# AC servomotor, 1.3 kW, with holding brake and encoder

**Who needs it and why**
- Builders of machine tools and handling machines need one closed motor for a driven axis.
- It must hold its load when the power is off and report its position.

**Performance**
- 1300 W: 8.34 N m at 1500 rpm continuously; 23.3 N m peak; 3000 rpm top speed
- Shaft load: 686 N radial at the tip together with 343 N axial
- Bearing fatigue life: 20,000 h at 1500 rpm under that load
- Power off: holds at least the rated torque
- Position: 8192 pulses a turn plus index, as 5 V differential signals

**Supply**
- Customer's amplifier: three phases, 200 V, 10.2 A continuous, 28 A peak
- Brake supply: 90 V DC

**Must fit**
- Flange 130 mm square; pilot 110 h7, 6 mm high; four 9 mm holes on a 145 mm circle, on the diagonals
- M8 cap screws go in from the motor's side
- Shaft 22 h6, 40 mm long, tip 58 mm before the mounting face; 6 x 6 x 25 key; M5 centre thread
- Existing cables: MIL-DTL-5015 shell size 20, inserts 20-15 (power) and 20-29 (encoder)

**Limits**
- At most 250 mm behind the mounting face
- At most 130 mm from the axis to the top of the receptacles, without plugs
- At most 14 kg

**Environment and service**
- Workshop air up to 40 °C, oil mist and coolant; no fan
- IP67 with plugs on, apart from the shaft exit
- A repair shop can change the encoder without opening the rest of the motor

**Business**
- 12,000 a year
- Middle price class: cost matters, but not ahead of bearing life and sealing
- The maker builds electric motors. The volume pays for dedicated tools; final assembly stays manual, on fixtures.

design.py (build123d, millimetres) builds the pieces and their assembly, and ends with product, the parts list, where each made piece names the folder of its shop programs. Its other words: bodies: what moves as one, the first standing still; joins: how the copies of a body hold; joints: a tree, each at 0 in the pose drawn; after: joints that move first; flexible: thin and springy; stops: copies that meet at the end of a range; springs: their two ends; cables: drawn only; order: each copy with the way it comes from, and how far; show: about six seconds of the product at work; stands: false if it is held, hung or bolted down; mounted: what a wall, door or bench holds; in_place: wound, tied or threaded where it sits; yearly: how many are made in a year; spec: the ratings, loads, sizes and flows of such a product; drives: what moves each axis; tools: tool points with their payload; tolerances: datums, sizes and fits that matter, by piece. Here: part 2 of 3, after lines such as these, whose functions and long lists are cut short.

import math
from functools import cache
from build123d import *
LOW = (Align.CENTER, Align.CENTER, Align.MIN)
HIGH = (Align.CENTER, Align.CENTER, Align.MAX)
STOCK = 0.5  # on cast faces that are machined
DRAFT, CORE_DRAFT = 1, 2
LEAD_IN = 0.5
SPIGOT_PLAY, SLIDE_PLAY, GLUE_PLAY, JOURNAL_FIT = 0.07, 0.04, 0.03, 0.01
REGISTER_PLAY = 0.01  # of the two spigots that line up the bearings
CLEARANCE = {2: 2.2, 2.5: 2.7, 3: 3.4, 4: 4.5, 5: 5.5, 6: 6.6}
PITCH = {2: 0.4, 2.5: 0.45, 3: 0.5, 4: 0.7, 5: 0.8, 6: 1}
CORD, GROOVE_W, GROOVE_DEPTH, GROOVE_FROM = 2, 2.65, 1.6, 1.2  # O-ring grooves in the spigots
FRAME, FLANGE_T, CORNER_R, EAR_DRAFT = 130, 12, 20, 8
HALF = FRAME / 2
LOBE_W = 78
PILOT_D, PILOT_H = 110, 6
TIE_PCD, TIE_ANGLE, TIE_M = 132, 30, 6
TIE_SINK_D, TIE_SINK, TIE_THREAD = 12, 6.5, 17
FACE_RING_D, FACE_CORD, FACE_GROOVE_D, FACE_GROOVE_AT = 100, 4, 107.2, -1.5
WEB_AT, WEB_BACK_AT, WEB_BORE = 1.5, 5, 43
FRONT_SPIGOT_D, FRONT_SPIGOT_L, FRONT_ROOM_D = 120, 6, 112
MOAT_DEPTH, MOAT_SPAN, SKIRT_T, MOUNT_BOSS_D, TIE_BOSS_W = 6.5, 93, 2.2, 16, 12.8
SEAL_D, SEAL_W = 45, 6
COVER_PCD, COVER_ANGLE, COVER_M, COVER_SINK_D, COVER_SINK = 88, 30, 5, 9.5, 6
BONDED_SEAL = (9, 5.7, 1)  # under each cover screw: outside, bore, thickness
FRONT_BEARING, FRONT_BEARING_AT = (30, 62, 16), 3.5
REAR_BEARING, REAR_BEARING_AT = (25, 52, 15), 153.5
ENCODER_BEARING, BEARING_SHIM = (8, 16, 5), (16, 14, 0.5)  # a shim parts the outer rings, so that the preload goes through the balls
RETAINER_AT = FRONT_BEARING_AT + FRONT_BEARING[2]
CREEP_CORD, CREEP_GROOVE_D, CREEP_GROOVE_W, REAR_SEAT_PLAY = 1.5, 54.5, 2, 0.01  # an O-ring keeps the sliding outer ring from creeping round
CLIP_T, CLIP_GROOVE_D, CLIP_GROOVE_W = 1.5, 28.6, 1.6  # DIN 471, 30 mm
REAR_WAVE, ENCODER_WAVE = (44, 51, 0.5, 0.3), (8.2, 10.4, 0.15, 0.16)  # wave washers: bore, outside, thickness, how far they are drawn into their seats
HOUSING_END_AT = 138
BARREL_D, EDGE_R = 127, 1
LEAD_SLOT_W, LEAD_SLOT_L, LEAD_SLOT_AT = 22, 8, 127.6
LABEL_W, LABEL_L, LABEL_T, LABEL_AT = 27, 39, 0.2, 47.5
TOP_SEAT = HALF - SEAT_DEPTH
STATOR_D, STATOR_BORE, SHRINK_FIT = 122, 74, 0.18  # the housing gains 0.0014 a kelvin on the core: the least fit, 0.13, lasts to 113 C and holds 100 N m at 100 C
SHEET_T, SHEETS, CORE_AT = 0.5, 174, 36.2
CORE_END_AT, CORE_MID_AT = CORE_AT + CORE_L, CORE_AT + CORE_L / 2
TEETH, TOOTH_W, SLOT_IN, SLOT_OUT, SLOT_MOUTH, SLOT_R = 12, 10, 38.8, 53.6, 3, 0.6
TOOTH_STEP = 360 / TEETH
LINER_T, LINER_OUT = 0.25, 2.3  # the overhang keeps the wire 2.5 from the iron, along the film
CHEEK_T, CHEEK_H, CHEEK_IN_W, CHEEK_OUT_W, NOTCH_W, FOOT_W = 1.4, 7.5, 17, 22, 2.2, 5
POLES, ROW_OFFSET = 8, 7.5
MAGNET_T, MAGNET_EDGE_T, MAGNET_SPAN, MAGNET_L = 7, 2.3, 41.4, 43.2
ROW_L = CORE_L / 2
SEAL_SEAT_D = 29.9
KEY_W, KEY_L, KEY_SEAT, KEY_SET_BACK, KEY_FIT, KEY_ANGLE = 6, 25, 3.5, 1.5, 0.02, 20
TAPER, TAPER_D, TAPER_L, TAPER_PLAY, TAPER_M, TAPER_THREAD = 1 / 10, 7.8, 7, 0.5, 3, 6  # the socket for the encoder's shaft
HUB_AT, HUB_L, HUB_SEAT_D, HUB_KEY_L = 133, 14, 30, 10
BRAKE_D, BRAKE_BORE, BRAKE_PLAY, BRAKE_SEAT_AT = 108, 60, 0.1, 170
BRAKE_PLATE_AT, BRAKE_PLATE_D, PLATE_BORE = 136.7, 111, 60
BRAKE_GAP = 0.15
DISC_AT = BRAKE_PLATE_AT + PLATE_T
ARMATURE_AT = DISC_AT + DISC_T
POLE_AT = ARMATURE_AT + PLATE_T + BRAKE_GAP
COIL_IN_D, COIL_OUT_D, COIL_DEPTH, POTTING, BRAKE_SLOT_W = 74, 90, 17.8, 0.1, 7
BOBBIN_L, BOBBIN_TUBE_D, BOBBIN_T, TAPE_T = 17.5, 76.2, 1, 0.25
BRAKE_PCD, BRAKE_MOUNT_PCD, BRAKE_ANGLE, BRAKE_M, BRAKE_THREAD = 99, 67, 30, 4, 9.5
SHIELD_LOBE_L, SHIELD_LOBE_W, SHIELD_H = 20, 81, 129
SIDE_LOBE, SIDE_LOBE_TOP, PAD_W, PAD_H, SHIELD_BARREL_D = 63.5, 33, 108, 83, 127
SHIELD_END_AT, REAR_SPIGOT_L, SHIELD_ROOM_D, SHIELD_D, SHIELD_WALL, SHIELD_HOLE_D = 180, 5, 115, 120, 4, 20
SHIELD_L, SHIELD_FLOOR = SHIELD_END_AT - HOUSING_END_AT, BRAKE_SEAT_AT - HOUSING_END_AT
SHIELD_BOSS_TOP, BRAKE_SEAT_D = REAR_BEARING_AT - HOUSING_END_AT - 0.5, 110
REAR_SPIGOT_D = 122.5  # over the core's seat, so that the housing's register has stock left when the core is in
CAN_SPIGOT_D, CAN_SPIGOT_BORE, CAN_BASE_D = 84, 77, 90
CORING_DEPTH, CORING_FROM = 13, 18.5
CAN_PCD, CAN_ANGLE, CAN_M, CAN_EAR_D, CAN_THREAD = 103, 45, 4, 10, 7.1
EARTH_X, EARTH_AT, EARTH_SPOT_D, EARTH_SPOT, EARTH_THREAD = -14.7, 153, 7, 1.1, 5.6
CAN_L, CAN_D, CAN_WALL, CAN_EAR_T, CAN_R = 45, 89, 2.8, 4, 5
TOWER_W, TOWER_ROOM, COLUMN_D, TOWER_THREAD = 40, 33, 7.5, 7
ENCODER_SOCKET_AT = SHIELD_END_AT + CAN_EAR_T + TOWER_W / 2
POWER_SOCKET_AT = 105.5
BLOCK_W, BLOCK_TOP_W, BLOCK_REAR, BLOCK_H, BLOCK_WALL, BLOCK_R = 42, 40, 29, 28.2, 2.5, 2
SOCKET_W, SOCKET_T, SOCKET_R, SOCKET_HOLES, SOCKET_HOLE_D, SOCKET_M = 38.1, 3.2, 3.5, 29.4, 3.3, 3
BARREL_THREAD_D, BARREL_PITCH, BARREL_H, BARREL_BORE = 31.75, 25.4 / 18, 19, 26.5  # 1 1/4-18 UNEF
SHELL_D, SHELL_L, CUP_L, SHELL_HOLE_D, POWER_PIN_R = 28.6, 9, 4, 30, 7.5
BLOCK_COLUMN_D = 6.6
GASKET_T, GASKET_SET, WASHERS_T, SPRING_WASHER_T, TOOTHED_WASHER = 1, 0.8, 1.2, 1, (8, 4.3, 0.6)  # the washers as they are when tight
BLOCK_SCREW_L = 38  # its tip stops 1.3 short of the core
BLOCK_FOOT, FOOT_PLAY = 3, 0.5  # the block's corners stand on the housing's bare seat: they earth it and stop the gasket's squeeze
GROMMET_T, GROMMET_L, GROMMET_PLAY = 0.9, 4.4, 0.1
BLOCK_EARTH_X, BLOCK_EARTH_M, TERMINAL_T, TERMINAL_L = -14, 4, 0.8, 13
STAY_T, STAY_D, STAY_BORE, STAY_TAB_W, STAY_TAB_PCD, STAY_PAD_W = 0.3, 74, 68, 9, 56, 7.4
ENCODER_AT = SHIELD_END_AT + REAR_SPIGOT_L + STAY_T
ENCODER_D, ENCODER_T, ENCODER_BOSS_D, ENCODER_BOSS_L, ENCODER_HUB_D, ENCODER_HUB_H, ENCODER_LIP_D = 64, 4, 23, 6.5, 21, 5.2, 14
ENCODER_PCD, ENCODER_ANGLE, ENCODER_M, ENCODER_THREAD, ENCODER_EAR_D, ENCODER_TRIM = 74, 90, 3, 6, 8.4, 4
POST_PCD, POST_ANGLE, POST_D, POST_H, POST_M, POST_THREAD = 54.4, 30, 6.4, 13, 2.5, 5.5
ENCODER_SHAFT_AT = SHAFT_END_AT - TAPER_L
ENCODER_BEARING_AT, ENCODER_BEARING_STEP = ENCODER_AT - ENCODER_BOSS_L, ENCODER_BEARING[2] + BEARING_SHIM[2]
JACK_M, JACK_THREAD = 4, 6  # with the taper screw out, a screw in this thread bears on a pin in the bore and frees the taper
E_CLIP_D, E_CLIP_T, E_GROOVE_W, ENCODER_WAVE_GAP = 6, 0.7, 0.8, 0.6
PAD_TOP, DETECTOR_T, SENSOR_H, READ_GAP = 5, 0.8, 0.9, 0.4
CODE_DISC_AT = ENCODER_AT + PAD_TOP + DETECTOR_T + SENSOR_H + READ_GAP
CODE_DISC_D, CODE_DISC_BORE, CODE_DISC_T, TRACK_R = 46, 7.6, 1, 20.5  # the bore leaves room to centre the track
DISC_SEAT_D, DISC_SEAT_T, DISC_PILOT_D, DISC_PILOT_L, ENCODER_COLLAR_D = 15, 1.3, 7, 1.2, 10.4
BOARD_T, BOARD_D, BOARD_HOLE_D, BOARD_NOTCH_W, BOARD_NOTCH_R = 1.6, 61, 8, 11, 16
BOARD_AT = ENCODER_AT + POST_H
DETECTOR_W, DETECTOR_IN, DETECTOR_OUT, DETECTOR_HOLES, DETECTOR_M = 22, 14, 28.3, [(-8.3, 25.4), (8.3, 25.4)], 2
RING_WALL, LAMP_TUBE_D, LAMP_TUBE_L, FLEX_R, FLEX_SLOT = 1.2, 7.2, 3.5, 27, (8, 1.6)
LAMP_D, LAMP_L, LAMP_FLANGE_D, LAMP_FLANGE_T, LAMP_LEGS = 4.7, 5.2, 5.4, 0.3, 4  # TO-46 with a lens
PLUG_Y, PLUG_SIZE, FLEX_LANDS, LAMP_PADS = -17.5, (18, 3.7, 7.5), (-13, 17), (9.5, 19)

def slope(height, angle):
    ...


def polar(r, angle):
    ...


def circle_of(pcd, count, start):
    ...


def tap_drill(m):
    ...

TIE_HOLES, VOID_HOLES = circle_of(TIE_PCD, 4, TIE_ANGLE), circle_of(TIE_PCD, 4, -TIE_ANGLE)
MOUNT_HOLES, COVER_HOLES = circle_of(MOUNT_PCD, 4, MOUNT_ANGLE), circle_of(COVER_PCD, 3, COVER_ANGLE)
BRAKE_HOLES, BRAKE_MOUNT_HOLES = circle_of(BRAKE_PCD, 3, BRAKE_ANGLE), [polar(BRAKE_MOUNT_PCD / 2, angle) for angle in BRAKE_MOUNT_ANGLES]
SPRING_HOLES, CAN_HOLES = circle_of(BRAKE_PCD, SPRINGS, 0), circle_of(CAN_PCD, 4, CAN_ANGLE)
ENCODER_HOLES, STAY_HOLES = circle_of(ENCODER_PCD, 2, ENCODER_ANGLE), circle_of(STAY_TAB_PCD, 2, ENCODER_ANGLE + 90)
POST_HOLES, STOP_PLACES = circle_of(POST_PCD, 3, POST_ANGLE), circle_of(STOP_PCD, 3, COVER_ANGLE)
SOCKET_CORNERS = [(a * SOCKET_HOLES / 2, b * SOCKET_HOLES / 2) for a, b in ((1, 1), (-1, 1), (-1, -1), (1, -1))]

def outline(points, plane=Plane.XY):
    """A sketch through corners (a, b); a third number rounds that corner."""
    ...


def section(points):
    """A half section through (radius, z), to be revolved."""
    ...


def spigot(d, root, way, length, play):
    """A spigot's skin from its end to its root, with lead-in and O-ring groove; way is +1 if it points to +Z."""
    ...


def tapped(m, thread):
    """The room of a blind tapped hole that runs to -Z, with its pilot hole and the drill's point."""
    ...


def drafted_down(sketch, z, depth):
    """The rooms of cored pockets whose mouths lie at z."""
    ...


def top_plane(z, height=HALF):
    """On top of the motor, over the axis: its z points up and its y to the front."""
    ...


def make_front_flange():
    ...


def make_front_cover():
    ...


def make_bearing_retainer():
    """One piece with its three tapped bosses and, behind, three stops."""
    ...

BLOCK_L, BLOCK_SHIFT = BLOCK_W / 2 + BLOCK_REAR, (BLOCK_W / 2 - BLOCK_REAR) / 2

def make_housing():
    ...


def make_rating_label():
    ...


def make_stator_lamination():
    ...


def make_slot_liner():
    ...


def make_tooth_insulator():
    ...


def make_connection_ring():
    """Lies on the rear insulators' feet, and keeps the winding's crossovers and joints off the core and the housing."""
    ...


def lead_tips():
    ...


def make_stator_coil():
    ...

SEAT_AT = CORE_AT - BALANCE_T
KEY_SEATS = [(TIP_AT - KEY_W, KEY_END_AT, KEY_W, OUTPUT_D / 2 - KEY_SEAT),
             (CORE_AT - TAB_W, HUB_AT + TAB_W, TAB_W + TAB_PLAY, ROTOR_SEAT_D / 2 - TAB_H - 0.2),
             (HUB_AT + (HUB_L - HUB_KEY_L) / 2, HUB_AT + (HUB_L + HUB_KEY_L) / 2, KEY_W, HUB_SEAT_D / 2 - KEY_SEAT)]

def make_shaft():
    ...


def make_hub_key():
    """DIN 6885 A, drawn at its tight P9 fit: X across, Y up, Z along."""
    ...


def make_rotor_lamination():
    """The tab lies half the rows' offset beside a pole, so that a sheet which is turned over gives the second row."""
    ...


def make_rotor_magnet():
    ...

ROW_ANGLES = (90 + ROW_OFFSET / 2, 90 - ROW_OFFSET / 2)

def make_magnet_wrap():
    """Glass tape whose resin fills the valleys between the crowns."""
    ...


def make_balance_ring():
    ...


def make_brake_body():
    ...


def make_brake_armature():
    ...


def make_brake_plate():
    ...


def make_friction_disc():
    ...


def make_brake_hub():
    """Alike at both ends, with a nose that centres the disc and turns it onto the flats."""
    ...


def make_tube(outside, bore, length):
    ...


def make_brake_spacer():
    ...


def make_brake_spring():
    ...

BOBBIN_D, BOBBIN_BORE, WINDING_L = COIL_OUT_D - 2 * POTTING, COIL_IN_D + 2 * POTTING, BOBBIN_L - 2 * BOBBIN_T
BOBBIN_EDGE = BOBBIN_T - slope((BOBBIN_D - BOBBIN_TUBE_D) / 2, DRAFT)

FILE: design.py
def make_coil_bobbin():
    """Insulates the brake's winding from the inner pole and the pocket's floor."""
    tube, rim, bore = BOBBIN_TUBE_D / 2, BOBBIN_D / 2, BOBBIN_BORE / 2
    with BuildPart() as bobbin:
        revolve(section([(bore, 0), (rim, 0), (rim, BOBBIN_EDGE), (tube, BOBBIN_T), (tube, BOBBIN_L - BOBBIN_T), (rim, BOBBIN_L - BOBBIN_EDGE), (rim, BOBBIN_L),
                         (bore + slope(BOBBIN_L, DRAFT / 2) + 0.01, BOBBIN_L)]), Axis.Z)
    return bobbin.part


def make_brake_coil():
    """3,030 turns of 0.16 mm wire, 674 ohm, drawn as a solid ring."""
    return make_tube(BOBBIN_D - 2 * TAPE_T, BOBBIN_TUBE_D, WINDING_L)


def make_coil_tape():
    return make_tube(BOBBIN_D, BOBBIN_D - 2 * TAPE_T, WINDING_L)


# ---------------------------------------------------------------- rear shield and encoder cover

SHIELD_SPIGOT = spigot(REAR_SPIGOT_D, 0, -1, REAR_SPIGOT_L, REGISTER_PLAY)
REAR_SEAT_D = REAR_BEARING[1] + REAR_SEAT_PLAY
SHIELD_BORE = [(REAR_SEAT_D / 2 + LEAD_IN, SHIELD_BOSS_TOP), (REAR_SEAT_D / 2, SHIELD_BOSS_TOP + LEAD_IN), (REAR_SEAT_D / 2, SHIELD_FLOOR)]
CREEP_RING_Z = REAR_BEARING_AT + REAR_BEARING[2] / 2 - HOUSING_END_AT
CAN_SPIGOT = spigot(CAN_SPIGOT_D, SHIELD_L, 1, REAR_SPIGOT_L, SPIGOT_PLAY)
MOUNT_TOP = SHIELD_L + REAR_SPIGOT_L


def shield_lobes(inset):
    with BuildSketch() as lobes:
        Rectangle(SHIELD_LOBE_W - 2 * inset, SHIELD_H - 2 * inset)
        Rectangle(PAD_W - 2 * inset, PAD_H - 2 * inset)
        with PolarLocations(0, 2):
            with Locations((SIDE_LOBE / 2, (LOBE_W / 2 - SIDE_LOBE_TOP) / 2)):
                Rectangle(SIDE_LOBE - 2 * inset, LOBE_W / 2 + SIDE_LOBE_TOP - 2 * inset)
    return lobes.sketch


def shield_coring():
    """Pockets in the lobes' rear faces, which even the walls."""
    lobes = shield_lobes(SKIRT_T)
    with BuildSketch() as pockets:
        add(lobes)
        Circle(SHIELD_D / 2, mode=Mode.SUBTRACT)
        for turn in (0, 90):
            Rectangle(2 * CORING_FROM, FRAME, rotation=turn, mode=Mode.SUBTRACT)
        with Locations(TIE_HOLES + VOID_HOLES[::2]):
            Rectangle(TIE_BOSS_W, TIE_BOSS_W, mode=Mode.SUBTRACT)
        fillet(pockets.vertices(), 1.1)
    return pockets.sketch


@cache
def cast_rear_shield():
    lobes, coring = shield_lobes(0), drafted_down(shield_coring(), SHIELD_LOBE_L, CORING_DEPTH)
    floor, back, top = SHIELD_FLOOR - STOCK, SHIELD_FLOOR + SHIELD_WALL, MOUNT_TOP + STOCK
    rim, room, boss = REAR_SPIGOT_D / 2 + STOCK, SHIELD_ROOM_D / 2, SHIELD_BOSS_TOP - STOCK
    with BuildPart() as casting:
        with BuildSketch(Plane.XY.offset(-STOCK)) as body:
            Circle(SHIELD_BARREL_D / 2)
            add(lobes)
            fillet([v for v in body.vertices() if math.hypot(v.X, v.Y) > SHIELD_BARREL_D / 2 + 1], EDGE_R)
        extrude(amount=SHIELD_LOBE_L + STOCK, taper=DRAFT)
        Cylinder(room + 1, 4 * SHIELD_L, mode=Mode.SUBTRACT)
        revolve(section([
            (SHIELD_HOLE_D / 2 + 0.3, floor), (REAR_BEARING[1] / 2 - 0.8, floor, 0.8), (REAR_BEARING[1] / 2 - 0.25, boss),
            (BRAKE_BORE / 2 - 0.9, boss), (BRAKE_BORE / 2 + 0.25, boss + 2), (BRAKE_BORE / 2 + 0.8, floor, 0.8),  # with a lead-in for the brake
            (room - 0.9, floor, 1.2), (room, -REAR_SPIGOT_L - STOCK), (rim - 0.1, -REAR_SPIGOT_L - STOCK), (rim + 0.1, -STOCK, 0.8), (rim + 0.95, -STOCK), (rim + 0.6, SHIELD_LOBE_L),
            (SHIELD_D / 2, SHIELD_LOBE_L), (SHIELD_D / 2 - 0.3, back, 2.5), (CAN_BASE_D / 2 + 0.3, back, 1.2), (CAN_BASE_D / 2, SHIELD_L + STOCK),
            (CAN_SPIGOT_D / 2 + 0.6, SHIELD_L + STOCK, 0.8), (CAN_SPIGOT_D / 2 + 0.4, top), (CAN_SPIGOT_BORE / 2 + 0.5, top), (CAN_SPIGOT_BORE / 2, back, 0.8),
            (SHIELD_HOLE_D / 2, back)]), Axis.Z)
        with BuildSketch(Plane.XY.offset(back - 1)):  # bosses for the cover's screws
            with PolarLocations(CAN_PCD / 2, len(CAN_HOLES), CAN_ANGLE):
                Circle(CAN_EAR_D / 2)
                Rectangle(CAN_EAR_D - 1, SHIELD_WALL, align=(Align.MAX, Align.CENTER))
        extrude(amount=SHIELD_L + STOCK - back + 1, taper=CORE_DRAFT)
        with Locations([(*p, back - 1) for p in ENCODER_HOLES]):  # bosses for the encoder's spring plate
            Cone(ENCODER_EAR_D / 2, ENCODER_EAR_D / 2 - 0.5, top - back + 1, align=LOW)
        with Locations([(*p, -STOCK) for p in TIE_HOLES]):
            Cone(CLEARANCE[TIE_M] / 2 - 0.9, CLEARANCE[TIE_M] / 2 - 0.25, SHIELD_LOBE_L + STOCK, align=LOW, mode=Mode.SUBTRACT)
        with Locations([(*p, SHIELD_L + STOCK) for p in CAN_HOLES]):
            Cone(1.2, 1.5, CAN_THREAD, align=HIGH, mode=Mode.SUBTRACT)
        add(coring, mode=Mode.SUBTRACT)
    return casting.part


def make_rear_shield():
    with BuildPart() as shield:
        add(cast_rear_shield())
        revolve(section([(FRAME, 0), *SHIELD_SPIGOT[::-1], (BRAKE_SEAT_D / 2, -REAR_SPIGOT_L), (BRAKE_SEAT_D / 2, SHIELD_FLOOR), (BRAKE_BORE / 2, SHIELD_FLOOR),
                         (BRAKE_BORE / 2, SHIELD_BOSS_TOP), *SHIELD_BORE, (0, SHIELD_FLOOR), (0, -10), (FRAME, -10)]), Axis.Z, mode=Mode.SUBTRACT)
        revolve(section([(0, MOUNT_TOP), *CAN_SPIGOT, (HALF, SHIELD_L), (HALF, 50), (0, 50)]), Axis.Z, mode=Mode.SUBTRACT)
        with Locations((0, 0, CREEP_RING_Z)):
            Cylinder(CREEP_GROOVE_D / 2, CREEP_GROOVE_W, mode=Mode.SUBTRACT)
        with Locations(TIE_HOLES):
            Cylinder(CLEARANCE[TIE_M] / 2, SHIELD_LOBE_L, align=LOW, mode=Mode.SUBTRACT)
        with Locations([(*p, SHIELD_FLOOR) for p in BRAKE_MOUNT_HOLES]):
            Cylinder(CLEARANCE[BRAKE_M] / 2, SHIELD_WALL, align=LOW, mode=Mode.SUBTRACT)
        with Locations([(*p, SHIELD_L) for p in CAN_HOLES]):
            add(tapped(CAN_M, CAN_THREAD), mode=Mode.SUBTRACT)
        with Locations([(*p, MOUNT_TOP) for p in ENCODER_HOLES]):
            add(tapped(ENCODER_M, ENCODER_THREAD), mode=Mode.SUBTRACT)
        with Locations(top_plane(EARTH_AT - HOUSING_END_AT, HALF - EARTH_SPOT)), Locations((EARTH_X, 0)):
            Cylinder(EARTH_SPOT_D / 2, 2, align=LOW, mode=Mode.SUBTRACT)
            add(tapped(SOCKET_M, EARTH_THREAD), mode=Mode.SUBTRACT)
    return shield.part


TOWER_Z = ENCODER_SOCKET_AT - SHIELD_END_AT
CAN_MOUTH = [(CAN_SPIGOT_D / 2 + 0.4, 0), (CAN_SPIGOT_D / 2, 1), (CAN_SPIGOT_D / 2, REAR_SPIGOT_L + 0.5)]
CAN_ROOM = [(0, -STOCK), (CAN_SPIGOT_D / 2 - 0.3, -STOCK), (CAN_D / 2 - 1 - CAN_WALL, CAN_L - CAN_WALL, CAN_R - CAN_WALL), (0, CAN_L - CAN_WALL)]


def between_columns(width, length, offset=0):
    """The room under a receptacle, between the columns for its four screws."""
    with BuildSketch() as room:
        with Locations((0, offset)):
            Rectangle(width, length)
        with Locations(SOCKET_CORNERS):
            Circle(COLUMN_D / 2, mode=Mode.SUBTRACT)
        fillet(room.vertices(), 1.5)
    return room.sketch


@cache
def tower_room():
    with BuildPart() as room:
        extrude(top_plane(TOWER_Z, HALF + 2) * between_columns(TOWER_ROOM + 1, TOWER_ROOM + 1), amount=-(HALF + 2 - CAN_SPIGOT_D / 2 + 8), taper=DRAFT)
    return room.part


@cache
def cast_encoder_cover():
    with BuildPart() as casting:
        revolve(section([(0, CAN_EAR_T), (CAN_D / 2, CAN_EAR_T), (CAN_D / 2 - 1, CAN_L, CAN_R), (0, CAN_L)]), Axis.Z)
        with BuildSketch(Plane.XY.offset(CAN_EAR_T)):
            Rectangle(TOWER_W, HALF + 1.1, align=(Align.CENTER, Align.MIN))
        extrude(amount=TOWER_W, taper=DRAFT)
        with BuildSketch(Plane.XY.offset(CAN_EAR_T)):
            Circle(CAN_BASE_D / 2)
            with PolarLocations(CAN_PCD / 2 - CAN_EAR_D / 2, len(CAN_HOLES), CAN_ANGLE):
                SlotCenterToCenter(CAN_EAR_D, CAN_EAR_D)
        extrude(amount=-CAN_EAR_T - STOCK, taper=DRAFT)
        revolve(section(CAN_ROOM), Axis.Z, mode=Mode.SUBTRACT)
        add(tower_room(), mode=Mode.SUBTRACT)
    return casting.part


def make_encoder_cover():
    with BuildPart() as cover:
        add(cast_encoder_cover())
        revolve(section([(0, -2), (HALF, -2), (HALF, 0), *CAN_MOUTH, (0, CAN_MOUTH[-1][1])]), Axis.Z, mode=Mode.SUBTRACT)
        with Locations(CAN_HOLES):
            Cylinder(CLEARANCE[CAN_M] / 2, CAN_EAR_T, align=LOW, mode=Mode.SUBTRACT)
        with Locations(top_plane(TOWER_Z)):
            Box(2 * TOWER_W, 2 * TOWER_W, 3, align=LOW, mode=Mode.SUBTRACT)
            with Locations(SOCKET_CORNERS):
                add(tapped(SOCKET_M, TOWER_THREAD), mode=Mode.SUBTRACT)
    return cover.part


# ---------------------------------------------------------------- power block and receptacles (Z up, Y to the front)

def block_columns():
    """Round the four screws, and out to the corners."""
    with BuildSketch() as columns:
        with GridLocations(SOCKET_HOLES + BLOCK_REAR - BLOCK_COLUMN_D, SOCKET_HOLES + BLOCK_REAR - BLOCK_COLUMN_D, 2, 2):
            RectangleRounded(BLOCK_REAR, BLOCK_REAR, BLOCK_COLUMN_D / 2)
    return columns.sketch


def between_feet(foot):
    """The block's plan without its four corners."""
    with BuildSketch() as cross, Locations((0, BLOCK_SHIFT)):
        Rectangle(BLOCK_W - 2 * foot, BLOCK_L + 2)
        Rectangle(BLOCK_W + 2, BLOCK_L - 2 * foot)
    return cross.sketch


BLOCK_PARTING = -GASKET_SET - STOCK


@cache
def cast_power_block():
    roof, columns = BLOCK_H - BLOCK_WALL, block_columns()
    with BuildPart() as casting:
        with BuildSketch(Plane.XY.offset(BLOCK_PARTING)), Locations((0, BLOCK_SHIFT)):
            RectangleRounded(BLOCK_W, BLOCK_L, BLOCK_R)
        with BuildSketch(Plane.XY.offset(BLOCK_H + STOCK)):
            RectangleRounded(BLOCK_TOP_W, BLOCK_TOP_W, BLOCK_R)
        loft(ruled=True)
        with BuildPart(mode=Mode.SUBTRACT):
            with BuildSketch(Plane.XY.offset(BLOCK_PARTING)), Locations((0, BLOCK_SHIFT)):
                RectangleRounded(BLOCK_W - 2 * BLOCK_WALL, BLOCK_L - 2 * BLOCK_WALL, 1.5)
            with BuildSketch(Plane.XY.offset(roof)):
                RectangleRounded(BLOCK_TOP_W - 2 * BLOCK_WALL, BLOCK_TOP_W - 2 * BLOCK_WALL, 1.5)
            loft(ruled=True)
            extrude(Plane.XY.offset(roof) * columns, amount=BLOCK_PARTING - roof, taper=DRAFT, mode=Mode.SUBTRACT)
        with Locations((0, 0, roof)):
            Cone(SHELL_HOLE_D / 2, SHELL_HOLE_D / 2 + 0.25, BLOCK_WALL + STOCK, align=LOW, mode=Mode.SUBTRACT)
    return casting.part


def make_power_block():
    with BuildPart() as block:
        add(cast_power_block())
        with Locations((0, 0, -GASKET_SET)):
            Box(2 * BLOCK_L, 2 * BLOCK_L, BLOCK_H + GASKET_SET, align=LOW, mode=Mode.INTERSECT)
        extrude(between_feet(BLOCK_FOOT), amount=-GASKET_T, mode=Mode.SUBTRACT)
        with Locations(SOCKET_CORNERS):
            Cylinder(CLEARANCE[SOCKET_M] / 2, BLOCK_H, align=LOW, mode=Mode.SUBTRACT)
    return block.part


def make_block_gasket():
    """With a grommet that lines the housing's slot for the leads."""
    columns, cross, slot = block_columns(), between_feet(BLOCK_FOOT + FOOT_PLAY), (0, POWER_SOCKET_AT - LEAD_SLOT_AT)
    width, length = LEAD_SLOT_W - GROMMET_PLAY, LEAD_SLOT_L - GROMMET_PLAY
    with BuildPart() as gasket:
        with BuildSketch():
            with Locations((0, BLOCK_SHIFT)):
                Rectangle(BLOCK_W, BLOCK_L)
                Rectangle(BLOCK_W - 2 * BLOCK_WALL, BLOCK_L - 2 * BLOCK_WALL, mode=Mode.SUBTRACT)
            add(columns)
            with Locations(slot):
                Rectangle(BLOCK_W, LEAD_SLOT_L + 2 * BLOCK_WALL)
            with Locations((0, BLOCK_SHIFT)):
                Rectangle(BLOCK_W, BLOCK_L, mode=Mode.INTERSECT)
            add(cross, mode=Mode.INTERSECT)
            with Locations(SOCKET_CORNERS):
                Circle(CLEARANCE[SOCKET_M] / 2, mode=Mode.SUBTRACT)
        extrude(amount=GASKET_T)
        with BuildSketch(), Locations(slot):
            SlotOverall(width, length)
        extrude(amount=-GROMMET_L)
        with BuildSketch(), Locations(slot):
            SlotOverall(width - 2 * GROMMET_T, length - 2 * GROMMET_T)
        extrude(amount=GROMMET_L, both=True, mode=Mode.SUBTRACT)
    return gasket.part


def make_receptacle_gasket():
    with BuildPart() as gasket:
        with BuildSketch():
            RectangleRounded(SOCKET_W, SOCKET_W, SOCKET_R)
            Circle(SHELL_HOLE_D / 2, mode=Mode.SUBTRACT)
            with Locations(SOCKET_CORNERS):
                Circle(CLEARANCE[SOCKET_M] / 2, mode=Mode.SUBTRACT)
        extrude(amount=GASKET_T)
    return gasket.part


# Insert 20-15, seen on its pins: A to F run clockwise from the key, and G is the middle one
POWER_PINS = {**{letter: polar(POWER_PIN_R, 60 - 60 * k) for k, letter in enumerate("ABCDEF")}, "G": (0, 0)}
ENCODER_PINS = [*circle_of(19, 11, 270), *circle_of(9.6, 5, 90), (0, 0)]


def make_receptacle(pins, pin_d):
    top, r = SOCKET_T + BARREL_H, BARREL_THREAD_D / 2
    crests = [top - 2.5 - BARREL_PITCH * k for k in range(11)]
    thread = [p for z in crests for p in ((r, z), (r - 0.6, z - BARREL_PITCH * 0.4), (r, z - BARREL_PITCH * 0.8))]  # drawn as rings
    with BuildPart() as receptacle:
        with BuildSketch():
            RectangleRounded(SOCKET_W, SOCKET_W, SOCKET_R)
            with Locations(SOCKET_CORNERS):
                Circle(SOCKET_HOLE_D / 2, mode=Mode.SUBTRACT)
        extrude(amount=SOCKET_T)
        revolve(section([(0, SOCKET_T + 3), (BARREL_BORE / 2, SOCKET_T + 3), (BARREL_BORE / 2, top), (r - 0.8, top), (r, top - 0.8), *thread, (r, 0),
                         (SHELL_D / 2, 0), (SHELL_D / 2, -SHELL_L), (0, -SHELL_L)]), Axis.Z)
        with Locations([(*p, -SHELL_L - CUP_L) for p in pins]):
            Cylinder(pin_d / 2, SHELL_L + CUP_L + top - 4, align=LOW)
        with Locations((0, BARREL_BORE / 2, SOCKET_T)):  # polarising key
            Box(2.4, 2.4, BARREL_H - 1, align=LOW)
    return receptacle.part


def make_earth_terminal():
    with BuildPart() as terminal:
        with BuildSketch():
            Circle(BLOCK_EARTH_M)
            Rectangle(TERMINAL_L, BLOCK_EARTH_M, align=(Align.MIN, Align.CENTER))
            Circle(BLOCK_EARTH_M / 2 + 0.15, mode=Mode.SUBTRACT)
        extrude(amount=TERMINAL_T)
        with Locations((TERMINAL_L, 0, 0)):
            Box(6, BLOCK_EARTH_M, 3.6, align=(Align.MAX, Align.CENTER, Align.MIN))
    return terminal.part


# ---------------------------------------------------------------- encoder

ENCODER_BOSS = [(ENCODER_BOSS_D / 2 - LEAD_IN, -ENCODER_BOSS_L), (ENCODER_BOSS_D / 2, LEAD_IN - ENCODER_BOSS_L), (ENCODER_BOSS_D / 2, 0)]
ENCODER_SHOULDER = ENCODER_BEARING_STEP + ENCODER_BEARING[2] - ENCODER_BOSS_L
ENCODER_SEAT_D = ENCODER_BEARING[1] + GLUE_PLAY
ENCODER_BORE = [(ENCODER_SEAT_D / 2 + 0.3, -ENCODER_BOSS_L), (ENCODER_SEAT_D / 2, 0.3 - ENCODER_BOSS_L), (ENCODER_SEAT_D / 2, ENCODER_SHOULDER),
                (ENCODER_LIP_D / 2, ENCODER_SHOULDER), (ENCODER_LIP_D / 2, ENCODER_HUB_H)]


def detector_outline():
    with BuildSketch() as sketch, Locations((0, DETECTOR_IN)):
        RectangleRounded(DETECTOR_W, DETECTOR_OUT - DETECTOR_IN, 1, align=(Align.CENTER, Align.MIN))
    return sketch.sketch


@cache
def cast_encoder_housing():
    front, bore, pad = -ENCODER_BOSS_L - STOCK, ENCODER_BEARING[1] / 2, detector_outline()
    with BuildPart() as casting:
        with BuildSketch(Plane.XY.offset(-STOCK)):
            Circle(ENCODER_D / 2)
        extrude(amount=ENCODER_T + STOCK, taper=CORE_DRAFT)
        revolve(section([(0, front), (ENCODER_BOSS_D / 2 + 0.3, front), (ENCODER_BOSS_D / 2 + 0.6, -STOCK, 0.8), (ENCODER_BOSS_D / 2 + 3, -STOCK), (ENCODER_BOSS_D / 2 + 3, ENCODER_T),
                         (ENCODER_HUB_D / 2 + 0.5, ENCODER_T), (ENCODER_HUB_D / 2, ENCODER_HUB_H), (0, ENCODER_HUB_H)]), Axis.Z)
        revolve(section([(0, front), (bore - 0.3, front), (bore - 0.8, ENCODER_SHOULDER - STOCK), (ENCODER_LIP_D / 2 - 0.3, ENCODER_SHOULDER - STOCK),
                         (ENCODER_LIP_D / 2 - 0.5, ENCODER_HUB_H), (0, ENCODER_HUB_H)]), Axis.Z, mode=Mode.SUBTRACT)
        with Locations([(*p, ENCODER_T) for p in POST_HOLES]):
            Cone(POST_D / 2, POST_D / 2 - 0.3, POST_H + STOCK - ENCODER_T, align=LOW)
        extrude(Plane.XY.offset(ENCODER_T) * pad, amount=PAD_TOP + STOCK - ENCODER_T, taper=CORE_DRAFT)
    return casting.part


def make_encoder_housing():
    pad = detector_outline()
    with BuildPart() as housing:
        add(cast_encoder_housing())
        revolve(section([*ENCODER_BORE[::-1], *ENCODER_BOSS, (HALF, 0), (HALF, POST_H), (ENCODER_LIP_D / 2, POST_H)]), Axis.Z, mode=Mode.INTERSECT)
        extrude(Plane.XY.offset(PAD_TOP) * pad, amount=2 * STOCK, mode=Mode.SUBTRACT)  # the detector's milled seat
        with Locations(DETECTOR_HOLES):
            Cylinder(DETECTOR_M / 2, PAD_TOP, align=LOW, mode=Mode.SUBTRACT)
        with Locations(STAY_HOLES):
            Cylinder(ENCODER_M / 2, ENCODER_T, align=LOW, mode=Mode.SUBTRACT)
        with Locations([(*p, POST_H) for p in POST_HOLES]):
            add(tapped(POST_M, POST_THREAD), mode=Mode.SUBTRACT)
    return housing.part


def make_spring_plate():
    """Stiff about the axis, and soft along and across it: two tabs hold the encoder, and two slotted pads trim its phase on the shield."""
    trim = Edge.make_circle(ENCODER_PCD / 2, start_angle=-ENCODER_TRIM, end_angle=ENCODER_TRIM)
    with BuildPart() as plate:
        with BuildSketch() as blank:
            Circle(STAY_D / 2)
            Circle(STAY_BORE / 2, mode=Mode.SUBTRACT)
            with PolarLocations(STAY_TAB_PCD / 2, len(STAY_HOLES), ENCODER_ANGLE + 90):
                Circle(STAY_TAB_W / 2)
                Rectangle((STAY_BORE - STAY_TAB_PCD) / 2 + 1, STAY_TAB_W, align=(Align.MIN, Align.CENTER))
            fillet([v for v in blank.vertices() if abs(math.hypot(v.X, v.Y) - STAY_BORE / 2) < 0.01 and abs(v.Y) > 0.01], 1.5)
            for turn in (ENCODER_ANGLE, -ENCODER_ANGLE):
                SlotArc(trim, STAY_PAD_W, rotation=turn)
                SlotArc(trim, CLEARANCE[ENCODER_M], rotation=turn, mode=Mode.SUBTRACT)
            fillet([v for v in blank.vertices() if abs(math.hypot(v.X, v.Y) - STAY_D / 2) < 0.01 and abs(v.Y) > 0.01], 1.5)
            with Locations(STAY_HOLES):
                Circle(CLEARANCE[ENCODER_M] / 2, mode=Mode.SUBTRACT)
        extrude(amount=STAY_T)
    return plate.part


JOURNAL_FROM = ENCODER_BEARING_AT - ENCODER_SHAFT_AT
JOURNAL_TO, DISC_SEAT = JOURNAL_FROM + ENCODER_BEARING_STEP + ENCODER_BEARING[2], CODE_DISC_AT - ENCODER_SHAFT_AT
E_GROOVE = JOURNAL_FROM - ENCODER_WAVE_GAP - E_CLIP_T
ENCODER_SHAFT_L, TAPER_TIP_D = DISC_SEAT + DISC_PILOT_L, TAPER_D - TAPER * TAPER_L
ENCODER_JOURNAL = [(TAPER_TIP_D / 2 - 0.3, 0), ((TAPER_TIP_D + 0.3 * TAPER) / 2, 0.3), (ENCODER_BEARING[0] / 2, (ENCODER_BEARING[0] - TAPER_TIP_D) / TAPER),
                   (ENCODER_BEARING[0] / 2, JOURNAL_TO), (ENCODER_COLLAR_D / 2, JOURNAL_TO),
                   (ENCODER_COLLAR_D / 2, DISC_SEAT - DISC_SEAT_T), (DISC_SEAT_D / 2, DISC_SEAT - DISC_SEAT_T), (DISC_SEAT_D / 2, DISC_SEAT)]

def make_encoder_shaft():
    """Hollow for the screw that draws its taper into the motor's shaft, at whatever angle puts the pole tracks in phase."""
    bore = tap_drill(JACK_M) / 2
    with BuildPart() as shaft:
        revolve(section([(bore, 0), *ENCODER_JOURNAL, (DISC_PILOT_D / 2, DISC_SEAT), (DISC_PILOT_D / 2, ENCODER_SHAFT_L), (bore, ENCODER_SHAFT_L)]), Axis.Z)
        revolve(section([(E_CLIP_D / 2, E_GROOVE), (DISC_SEAT_D, E_GROOVE), (DISC_SEAT_D, E_GROOVE + E_GROOVE_W), (E_CLIP_D / 2, E_GROOVE + E_GROOVE_W)]), Axis.Z, mode=Mode.SUBTRACT)
        with Locations((0, 0, ENCODER_SHAFT_L)):
            Cylinder(JACK_M / 2, JACK_THREAD, align=HIGH, mode=Mode.SUBTRACT)
    return shaft.part


def make_code_disc():
    return make_tube(CODE_DISC_D, CODE_DISC_BORE, CODE_DISC_T)


RING_H = POST_H - ENCODER_T + BOARD_T
SHELF_Z = RING_H - BOARD_T


def make_dust_ring():
    """Closes the room between housing and main board, and carries the lamp on a shelf in the board's notch."""
    outer, lean = ENCODER_D / 2, slope(SHELF_Z, DRAFT / 2) + 0.02
    with BuildPart() as ring:
        revolve(section([(outer - RING_WALL + lean, 0), (outer, 0), (outer + lean, SHELF_Z), (outer + lean - 0.05, RING_H), (outer - RING_WALL + 0.05, RING_H), (outer - RING_WALL, SHELF_Z)]), Axis.Z)
        with BuildSketch(Plane.XY.offset(SHELF_Z)):
            with Locations((0, BOARD_NOTCH_R + 0.3)):
                RectangleRounded(BOARD_NOTCH_W - 0.6, outer, 1.2, align=(Align.CENTER, Align.MIN))
            Circle(outer - RING_WALL / 2, mode=Mode.INTERSECT)
            with Locations((0, FLEX_R)):
                SlotOverall(*FLEX_SLOT, mode=Mode.SUBTRACT)
        extrude(amount=BOARD_T)
        with Locations((0, TRACK_R, SHELF_Z)):
            Cone(LAMP_TUBE_D / 2 - 0.1, LAMP_TUBE_D / 2, LAMP_TUBE_L, align=HIGH)
        with Locations((0, TRACK_R, RING_H)):
            Cone(LAMP_D / 2 + 0.02, LAMP_D / 2 + 0.08, BOARD_T + LAMP_TUBE_L, align=HIGH, mode=Mode.SUBTRACT)
    return ring.part


def make_main_board():
    with BuildPart() as board:
        with BuildSketch():
            Circle(BOARD_D / 2)
            with Locations((0, BOARD_NOTCH_R)):
                RectangleRounded(BOARD_NOTCH_W, BOARD_D / 2, 1, align=(Align.CENTER, Align.MIN), mode=Mode.SUBTRACT)
            Circle(BOARD_HOLE_D / 2, mode=Mode.SUBTRACT)
            with Locations(POST_HOLES):
                Circle(CLEARANCE[POST_M] / 2, mode=Mode.SUBTRACT)
        extrude(amount=BOARD_T)
    return board.part


def make_detector_board():
    blank = detector_outline()
    with BuildPart() as board:
        extrude(blank, amount=DETECTOR_T)
        with Locations(DETECTOR_HOLES):
            Cylinder(CLEARANCE[DETECTOR_M] / 2, DETECTOR_T, align=LOW, mode=Mode.SUBTRACT)
    return board.part


# ---------------------------------------------------------------- standard parts

def make_shank(m, length):
    with BuildPart() as shank:
        Cylinder(m / 2, length, align=HIGH)
        chamfer(shank.edges().sort_by(Axis.Z)[0], min(0.12 * m, 0.6))
    return shank.part


def make_cap_screw(m, length):
    head, key = {3: (5.5, 2.5), 4: (7, 3), 5: (8.5, 4), 6: (10, 5)}[m]
    with BuildPart() as screw:
        Cylinder(head / 2, m, align=LOW)
        chamfer(screw.edges().sort_by(Axis.Z)[-1], 0.09 * m)
        with BuildSketch(Plane.XY.offset(m)):
            RegularPolygon(key / 2, 6, major_radius=False)
        extrude(amount=-0.55 * m, mode=Mode.SUBTRACT)
        add(make_shank(m, length))
    return screw.part


def make_countersunk_screw(m, length):
    with BuildPart() as screw:
        Cone(m / 2, 1.12 * m, 0.62 * m, align=HIGH)
        add(make_shank(m, length))
        with BuildSketch():
            RegularPolygon(1.25, 6, major_radius=False)
        extrude(amount=-0.44 * m, mode=Mode.SUBTRACT)
    return screw.part


def make_pan_screw(m, length, washers=0):
    """Cross-recessed pan head; washers is the height of its captive washers, in whose lower face the origin lies."""
    head, high = {2: (4, 1.6), 2.5: (5, 2.1), 3: (5.6, 2.4), 4: (8, 3.1)}[m]
    under = [(m, 0), (m, 0.5), (m - 0.45, 0.5), (m - 0.45, washers), (head / 2, washers)] if washers else [(head / 2, 0)]
    with BuildPart() as screw:
        revolve(section([(0, 0), *under, (head / 2, washers + high, 0.55 * high), (0, washers + high)]), Axis.Z)
        with BuildSketch(Plane.XY.offset(washers + high)):
            Rectangle(0.5 * head, 0.13 * head)
            Rectangle(0.13 * head, 0.5 * head)
        extrude(amount=-0.6 * high, mode=Mode.SUBTRACT)
        add(make_shank(m, length - washers))
    return screw.part


def raceway(bore, outside, width, play):
    """The track in the inner ring's skin, in which the balls hold the outer ring."""
    r, half = (bore + 0.32 * (outside - bore)) / 2 + play, 0.22 * width - play
    return [(r, width / 2 - half), (r - 0.04 * (outside - bore), width / 2 - half / 2), (r - 0.04 * (outside - bore), width / 2 + half / 2), (r, width / 2 + half)]


def make_inner_ring(bore, outside, width):
    track, edge = raceway(bore, outside, width, 0), 0.04 * width
    with BuildPart() as ring:
        revolve(section([(bore / 2, edge), (bore / 2 + edge, 0), (track[0][0], 0), *track, (track[0][0], width), (bore / 2 + edge, width), (bore / 2, width - edge)]), Axis.Z)
    return ring.part


def make_outer_ring(bore, outside, width):
    """With its balls and seals."""
    track, land, edge = raceway(bore, outside, width, 0.03), outside / 2 - 0.1 * (outside - bore), 0.04 * width
    with BuildPart() as ring:
        revolve(section([(track[0][0], 0.3), (land, 0.3), (land, 0), (outside / 2 - edge, 0), (outside / 2, edge), (outside / 2, width - edge), (outside / 2 - edge, width),
                         (land, width), (land, width - 0.3), (track[0][0], width - 0.3), *track[::-1]]), Axis.Z)
    return ring.part


def make_o_ring(bore, cord):
    with BuildPart() as ring:
        Torus((bore + cord) / 2, cord / 2)
    return ring.part


def make_shaft_seal():
    """Closed face outward, lip toward the bearing."""
    shaft, case = SEAL_SEAT_D / 2, SEAL_D / 2 + 0.05
    with BuildPart() as seal:
        revolve(section([(shaft + 0.3, 0.8), (shaft + 2.5, 0.8), (shaft + 3.2, 0), (case - 0.5, 0), (case, 0.5), (case, SEAL_W), (case - 1.8, SEAL_W), (case - 1.8, 2), (shaft + 2.4, 2),
                         (shaft + 2.4, SEAL_W - 1), (shaft + 0.6, SEAL_W - 1), (shaft - 0.2, SEAL_W - 2), (shaft + 0.8, 2)]), Axis.Z)
    return seal.part


def make_circlip():
    with BuildPart() as clip:
        with BuildSketch():
            with Locations((0, 0.7)):
                Circle(CLIP_GROOVE_D / 2 + 2.8)
            with Locations((0, -CLIP_GROOVE_D / 2 - 2.4)):
                RectangleRounded(11, 5, 2)
            Circle(CLIP_GROOVE_D / 2, mode=Mode.SUBTRACT)
            Rectangle(1.6, CLIP_GROOVE_D, align=(Align.CENTER, Align.MAX), mode=Mode.SUBTRACT)
            with Locations([(x, -CLIP_GROOVE_D / 2 - 2.3) for x in (-3, 3)]):
                Circle(1, mode=Mode.SUBTRACT)
        extrude(amount=CLIP_T)
    return clip.part


def make_e_clip():
    with BuildPart() as clip:
        add(make_tube(2 * E_CLIP_D, E_CLIP_D, E_CLIP_T))
        Box(2 * E_CLIP_D, E_CLIP_D - 0.8, E_CLIP_T, align=(Align.MIN, Align.CENTER, Align.MIN), mode=Mode.SUBTRACT)
    return clip.part


WAVE_GAP = BRAKE_SEAT_AT - REAR_BEARING_AT - REAR_BEARING[2]


def make_wave_washer(bore, outside, thickness, pressed, gap):
    """About its middle plane, a few tenths higher than its gap; its free height is more."""
    rise, half = gap + pressed - thickness, (bore + outside) / 4
    wave = [(half * k / 8, -rise * math.cos(math.pi * k / 4) / 2 - thickness / 2) for k in range(-10, 11)]
    with BuildPart() as washer:
        extrude(outline([*wave, *[(x, z + thickness) for x, z in wave[::-1]]], Plane.XZ), amount=outside, both=True)
        Cylinder(outside / 2, 4 * gap, mode=Mode.INTERSECT)
        Cylinder(bore / 2, 4 * gap, mode=Mode.SUBTRACT)
    return washer.part


def make_lamp():
    with BuildPart() as lamp:
        revolve(section([(0, 0), (LAMP_FLANGE_D / 2, 0), (LAMP_FLANGE_D / 2, LAMP_FLANGE_T), (LAMP_D / 2, LAMP_FLANGE_T), (LAMP_D / 2, LAMP_L, 1.8), (0, LAMP_L)]), Axis.Z)
        with GridLocations(2.54, 0, 2, 1):
            Cylinder(0.23, LAMP_LEGS, align=HIGH)
    return lamp.part


def make_encoder_plug():
    """The board's header with the harness's keyed plug in it."""
    width, depth, height = PLUG_SIZE
    with BuildPart() as plug:
        Box(width, depth, height - 3, align=LOW)
        Box(width - 2, depth - 1, height, align=LOW)
        with GridLocations(width - 6, 0, 2, 1), Locations((0, depth / 2 - 0.5, height - 3)):  # the plug's keys
            Box(1, 1, 3, align=LOW)
    return plug.part


# ---------------------------------------------------------------- places

MOTOR = Location(Plane((0, 0, HALF), x_dir=(-1, 0, 0), z_dir=(0, 1, 0)))
OVER = Rot(0, 180, 0)


def at(z, xy=(0, 0), turn=0):
    return MOTOR * Pos(*xy, z) * Rot(0, 0, turn)


def on_rotor(z, xy=(0, 0), turn=0):
    """The rotor's own Y is its key seats' side."""
    return MOTOR * Rot(0, 0, KEY_ANGLE - 90) * Pos(*xy, z) * Rot(0, 0, turn)


def on_top(z, height, xy=(0, 0)):
    return MOTOR * Location(top_plane(z, height)) * Pos(*xy, 0)


def spot(x, y, z):
    """A point given in the motor's axes."""
    return [round(-x, 3), round(z, 3), round(y + HALF, 3)]


COVER_HEAD_AT = COVER_SINK - PILOT_H - BONDED_SEAL[2]
BOBBIN_AT = POLE_AT + COIL_DEPTH - BOBBIN_L
BLOCK_BASE, TERMINAL_BASE = TOP_SEAT + GASKET_SET, TOP_SEAT + TOOTHED_WASHER[2]
POWER_BASE, ENCODER_BASE = BLOCK_BASE + BLOCK_H + GASKET_SET, HALF + GASKET_SET
SQUEEZE = (GASKET_T - GASKET_SET) / 2
O_RING_FROM, STRETCH = GROOVE_FROM + GROOVE_W / 2, CORD - GROOVE_DEPTH
FRONT_RING_D, REAR_RING_D, CAN_RING_D = FRONT_SPIGOT_D - 2 * CORD, STATOR_D - 2 * CORD, CAN_SPIGOT_D - 2 * CORD

if __name__ == "__main__":
    stator_sheet, rotor_sheet, liner, insulator, coil = make_stator_lamination(), make_rotor_lamination(), make_slot_liner(), make_tooth_insulator(), make_stator_coil()
    magnet, balance_ring, circlip, spacer, spring, gasket = make_rotor_magnet(), make_balance_ring(), make_circlip(), make_brake_spacer(), make_brake_spring(), make_receptacle_gasket()
    small_inner, small_outer = make_inner_ring(*ENCODER_BEARING), make_outer_ring(*ENCODER_BEARING)
    flange_screw, shield_screw, cover_screw = make_cap_screw(TIE_M, 20), make_cap_screw(TIE_M, 35), make_cap_screw(COVER_M, 20)
    brake_screw, can_screw, plate_screw = make_cap_screw(BRAKE_M, 12), make_cap_screw(CAN_M, 10), make_countersunk_screw(BRAKE_M, 20)
    long_screw, short_screw, small_screw = (make_pan_screw(SOCKET_M, length, WASHERS_T) for length in (BLOCK_SCREW_L, 10, 6))
    board_screw, detector_screw = make_pan_screw(POST_M, 6), make_pan_screw(DETECTOR_M, 5)
    bonded_seal = make_tube(*BONDED_SEAL)
    assembly = Compound(children=[
        at(FLANGE_T) * make_housing(),  # Housing-1
        at(0) * make_front_flange(),  # Front flange-1
        at(0) * make_front_cover(),  # Front cover-1
        at(RETAINER_AT) * make_bearing_retainer(),  # Bearing retainer-1
        at(FRONT_BEARING_AT) * make_outer_ring(*FRONT_BEARING),  # Front bearing outer ring-1
        on_rotor(FRONT_BEARING_AT) * make_inner_ring(*FRONT_BEARING),  # Front bearing inner ring-1
        at(WEB_AT - SEAL_W) * make_shaft_seal(),  # Shaft seal-1
        at(FACE_GROOVE_AT - FACE_CORD / 2) * make_o_ring(FACE_RING_D, FACE_CORD),  # Face O-ring-1
        at(FLANGE_T + O_RING_FROM) * make_o_ring(FRONT_RING_D + STRETCH, CORD),  # Flange O-ring-1
        *[at(TIE_SINK, p) * OVER * flange_screw for p in TIE_HOLES],  # Flange screw
        *[at(COVER_HEAD_AT, p) * bonded_seal for p in COVER_HOLES],  # Bonded seal
        *[at(COVER_HEAD_AT, p) * OVER * cover_screw for p in COVER_HOLES],  # Cover screw, thread lock
        on_top(LABEL_AT, TOP_SEAT) * make_rating_label(),  # Rating label-1
        *[at(CORE_AT + SHEET_T * k) * stator_sheet for k in range(SHEETS)],  # Stator lamination
        *[at(CORE_AT - LINER_OUT, turn=TOOTH_STEP * (k + 0.5)) * liner for k in range(TEETH)],  # Slot liner
        *[at(CORE_AT, turn=TOOTH_STEP * k) * Rot(180, 0, 0) * insulator for k in range(TEETH)],  # Tooth insulator
        *[at(CORE_END_AT, turn=TOOTH_STEP * k) * insulator for k in range(TEETH)],  # Tooth insulator
        *[at(CORE_MID_AT, turn=TOOTH_STEP * k) * coil for k in range(TEETH)],  # Stator coil
        at(CORE_END_AT + CHEEK_T) * make_connection_ring(),  # Connection ring-1
        on_rotor(0) * make_shaft(),  # Shaft-1
        *[on_rotor(z) * balance_ring for z in (SEAT_AT, CORE_END_AT)],  # Balance ring
        *[on_rotor(CORE_AT + SHEET_T * k) * rotor_sheet for k in range(SHEETS // 2)],  # Rotor lamination
        *[on_rotor(CORE_AT + SHEET_T * (k + 1)) * OVER * rotor_sheet for k in range(SHEETS // 2, SHEETS)],  # Rotor lamination
        *[on_rotor(CORE_AT + (row + 0.5) * ROW_L - MAGNET_L / 2, turn=angle + 360 * k / POLES) * magnet for row, angle in enumerate(ROW_ANGLES) for k in range(POLES)],  # Rotor magnet
        on_rotor(CORE_AT) * make_magnet_wrap(),  # Rotor wrap-1
        *[on_rotor(z) * circlip for z in (FRONT_BEARING_AT - CLIP_T, HUB_AT + HUB_L)],  # Circlip
        on_rotor(KEY_SEATS[2][0], (0, KEY_SEATS[2][3])) * make_hub_key(),  # Hub key-1
        on_rotor(HUB_AT) * make_brake_hub(),  # Brake hub-1
        on_rotor(DISC_AT) * make_friction_disc(),  # Friction disc-1
        at(BRAKE_PLATE_AT) * make_brake_plate(),  # Brake plate-1
        at(ARMATURE_AT) * make_brake_armature(),  # Brake armature-1
        at(POLE_AT) * make_brake_body(),  # Brake body-1
        at(BOBBIN_AT) * make_coil_bobbin(),  # Coil bobbin-1
        at(BOBBIN_AT + BOBBIN_T) * make_brake_coil(),  # Brake coil-1
        at(BOBBIN_AT + BOBBIN_T) * make_coil_tape(),  # Coil tape-1
        *[at(POLE_AT - BRAKE_GAP, p) * spring for p in SPRING_HOLES],  # Brake spring
        *[at(DISC_AT, p) * spacer for p in BRAKE_HOLES],  # Brake spacer
        *[at(BRAKE_PLATE_AT, p) * OVER * plate_screw for p in BRAKE_HOLES],  # Brake plate screw, thread lock
        *[at(BRAKE_SEAT_AT + SHIELD_WALL, p) * brake_screw for p in BRAKE_MOUNT_HOLES],  # Brake screw, thread lock
        at(REAR_BEARING_AT) * make_outer_ring(*REAR_BEARING),  # Rear bearing outer ring-1
        on_rotor(REAR_BEARING_AT) * make_inner_ring(*REAR_BEARING),  # Rear bearing inner ring-1
        at(BRAKE_SEAT_AT - WAVE_GAP / 2) * make_wave_washer(*REAR_WAVE, WAVE_GAP),  # Wave washer-1
        at(HOUSING_END_AT) * make_rear_shield(),  # Rear shield-1
        at(HOUSING_END_AT + CREEP_RING_Z) * make_o_ring((REAR_BEARING[1] + CREEP_GROOVE_D) / 2 - CREEP_CORD, CREEP_CORD),  # Bearing O-ring-1
        at(HOUSING_END_AT - O_RING_FROM) * make_o_ring(REAR_SPIGOT_D - 2 * CORD + STRETCH, CORD),  # Shield O-ring-1
        *[at(HOUSING_END_AT + SHIELD_LOBE_L, p) * shield_screw for p in TIE_HOLES],  # Shield screw, thread lock
        on_top(EARTH_AT, HALF - EARTH_SPOT, (EARTH_X, 0)) * small_screw,  # Frame earth screw-1
        at(ENCODER_AT - STAY_T) * make_spring_plate(),  # Spring plate-1
        *[at(ENCODER_AT - STAY_T, p) * OVER * small_screw for p in STAY_HOLES],  # Spring plate screw, thread lock
        at(ENCODER_AT) * make_encoder_housing(),  # Encoder housing-1
        *[at(ENCODER_BEARING_AT + k * ENCODER_BEARING_STEP) * small_outer for k in range(2)],  # Encoder bearing outer ring
        *[on_rotor(ENCODER_BEARING_AT + k * ENCODER_BEARING_STEP) * small_inner for k in range(2)],  # Encoder bearing inner ring
        at(ENCODER_BEARING_AT + ENCODER_BEARING[2]) * make_tube(*BEARING_SHIM),  # Bearing shim-1
        on_rotor(ENCODER_SHAFT_AT) * make_encoder_shaft(),  # Encoder shaft-1
        on_rotor(ENCODER_BEARING_AT - ENCODER_WAVE_GAP / 2) * make_wave_washer(*ENCODER_WAVE, ENCODER_WAVE_GAP),  # Encoder wave washer-1
        on_rotor(ENCODER_SHAFT_AT + E_GROOVE) * make_e_clip(),  # Encoder clip-1
        on_rotor(CODE_DISC_AT) * make_code_disc(),  # Code disc-1
        on_rotor(ENCODER_SHAFT_AT + ENCODER_SHAFT_L) * make_cap_screw(TAPER_M, 30),  # Taper screw, thread lock-1
        at(ENCODER_AT + PAD_TOP) * make_detector_board(),  # Detector board-1
        *[at(ENCODER_AT + PAD_TOP + DETECTOR_T, p) * detector_screw for p in DETECTOR_HOLES],  # Detector screw, thread lock
        at(ENCODER_AT + ENCODER_T) * make_dust_ring(),  # Dust ring-1
        at(BOARD_AT + BOARD_T + LAMP_FLANGE_T, (0, TRACK_R)) * OVER * make_lamp(),  # Encoder lamp-1
        at(BOARD_AT) * make_main_board(),  # Encoder main board-1
        *[at(BOARD_AT + BOARD_T, p) * board_screw for p in POST_HOLES],  # Board screw, thread lock
        at(BOARD_AT + BOARD_T, (0, PLUG_Y)) * make_encoder_plug(),  # Encoder plug-1
        *[at(ENCODER_AT, p) * small_screw for p in ENCODER_HOLES],  # Encoder screw
        at(SHIELD_END_AT + O_RING_FROM) * make_o_ring(CAN_RING_D + STRETCH, CORD),  # Cover O-ring-1
        at(SHIELD_END_AT) * make_encoder_cover(),  # Encoder cover-1
        *[at(SHIELD_END_AT + CAN_EAR_T, p) * can_screw for p in CAN_HOLES],  # Encoder cover screw, thread lock
        on_top(POWER_SOCKET_AT, TOP_SEAT, (BLOCK_EARTH_X, 0)) * make_tube(*TOOTHED_WASHER),  # Earth washer-1
        on_top(POWER_SOCKET_AT, TERMINAL_BASE, (BLOCK_EARTH_X, 0)) * make_earth_terminal(),  # Earth terminal-1
        on_top(POWER_SOCKET_AT, TERMINAL_BASE + TERMINAL_T, (BLOCK_EARTH_X, 0)) * make_pan_screw(BLOCK_EARTH_M, 6, SPRING_WASHER_T),  # Earth screw-1
        on_top(POWER_SOCKET_AT, TOP_SEAT - SQUEEZE) * make_block_gasket(),  # Block gasket-1
        on_top(POWER_SOCKET_AT, BLOCK_BASE) * make_power_block(),  # Power block-1
        on_top(POWER_SOCKET_AT, POWER_BASE - GASKET_SET - SQUEEZE) * gasket,  # Receptacle gasket-1
        on_top(POWER_SOCKET_AT, POWER_BASE) * make_receptacle(POWER_PINS.values(), 2.4),  # Power receptacle-1
        *[on_top(POWER_SOCKET_AT, POWER_BASE + SOCKET_T, p) * long_screw for p in SOCKET_CORNERS],  # Block screw, thread lock
        on_top(ENCODER_SOCKET_AT, HALF - SQUEEZE) * gasket,  # Receptacle gasket-2
        on_top(ENCODER_SOCKET_AT, ENCODER_BASE) * make_receptacle(ENCODER_PINS, 1.6),  # Encoder receptacle-1
        *[on_top(ENCODER_SOCKET_AT, ENCODER_BASE + SOCKET_T, p) * short_screw for p in SOCKET_CORNERS],  # Receptacle screw
    ])


def copies(name, count, first=1):
    return [f"{name}-{k}" for k in range(first, first + count)]


def made(folder, material, finish, **more):
    return {"folder": folder, "material": material, "finish": finish, **more}


def screw_with_washers(length, m=SOCKET_M, washers="plain and spring washers", height=WASHERS_T):
    return {"bought": f"pan head screw M{m}x{length} with captive {washers} (SEMS), yellow zinc", "material": "steel", "finish": "brass",
            "threads": [{"male": True, "d": m, "pitch": PITCH[m], "from": [0, 0, 0], "to": [0, 0, height - length]}]}


def fit(d, z, size, position=None, ra=None):
    return {"at": [d / 2, 0, z], "size": size, **{key: value for key, value in (("position", position), ("ra", ra)) if value}}


def groove_floor(d, z):
    return fit(d - 2 * GROOVE_DEPTH, z, "js9")


def across_flats(size, z, band):
    return {"at": [size / 2, 0, z], "place": band}


def thickness(r, t, band):
    return {"general": "ISO 2768-mK", "datums": [[r, 0, 0]], "features": [{"at": [r, 0, t], "place": band}]}


FRONT, REAR, UP = [0, -1, 0], [0, 1, 0], [0, 0, 1]


def put(what, way, travel):
    return {"put": [what] if isinstance(what, str) else what, "from": way, "travel": travel}


def rotor_way(angle):
    x, y = polar(1, angle + KEY_ANGLE - 90)
    return [round(-x, 4), 0, round(y, 4)]


BEND, LINK_D, PHASE_D, BRAKE_LEAD_D = 3.1, 1.8, 2.4, 1.5  # a bend's radius in diameters; sleeved winding wire; 2 and 0.5 mm2 in ETFE


def cable(d, colour, stations):
    """Through places in the motor's axes, each with its direction."""
    return {"d": d, "finish": f"{colour} plastic", "through": [["frame", spot(*p), [round(v, 4) for v in (-way.X, way.Z, way.Y)]] for p, way in stations]}


def lead(d, colour, corners):
    """Straight from corner to corner, with an arc at each."""
    corners, radius = [Vector(*p) for p in corners], max(BEND * d, 2.5)
    ways = [(b - a).normalized() for a, b in zip(corners, corners[1:])]
    stations = [(corners[0], ways[0])]
    for corner, come, go in zip(corners[1:], ways, ways[1:]):
        angle, inward = come.get_angle(go), (go - come * come.dot(go)).normalized()
        centre, steps = corner - come * slope(radius, angle / 2) + inward * radius, math.ceil(angle / 18)
        stations += [(centre + (come * s - inward * c) * radius, come * c + inward * s) for c, s in (polar(1, angle * k / steps) for k in range(steps + 1))]
    return cable(d, colour, [*stations, (corners[-1], ways[-1])])


def coil_end(tooth, last, d):
    """Where a sleeve of diameter d lies on a coil's first or last lead."""
    tip = lead_tips()[last] + Vector(d / 2 - 0.5, 0, CORE_MID_AT)
    return tip.rotate(Axis.Z, TOOTH_STEP * tooth)


# Radius, and height over the core, at even steps round the connection ring: like links overlap as shingles do, and none touches the next
CROSSOVER = [(58.6, 6.7), (58.8, 8), (58.2, 8.6), (57.4, 8.5), (57, 7.5), (57.4, 6), (58, 4.4)]
STAR_LINK = [(58.7, 6.1), (58.6, 8.6)]


def link(start, end, course):
    """A sleeved wire in the connection ring, from one coil's lead to another's."""
    first, last = (math.degrees(math.atan2(p.Y, p.X)) for p in (start, end))
    step = (last - first) % 360 / (len(course) + 1)
    points = [start, *[Vector(*polar(r, first + step * k), CORE_END_AT + z) for k, (r, z) in enumerate(course, 1)], end]
    return cable(LINK_D, "white", [(p, (b - a).normalized()) for a, p, b in zip([start, *points], points, [*points[1:], end])])
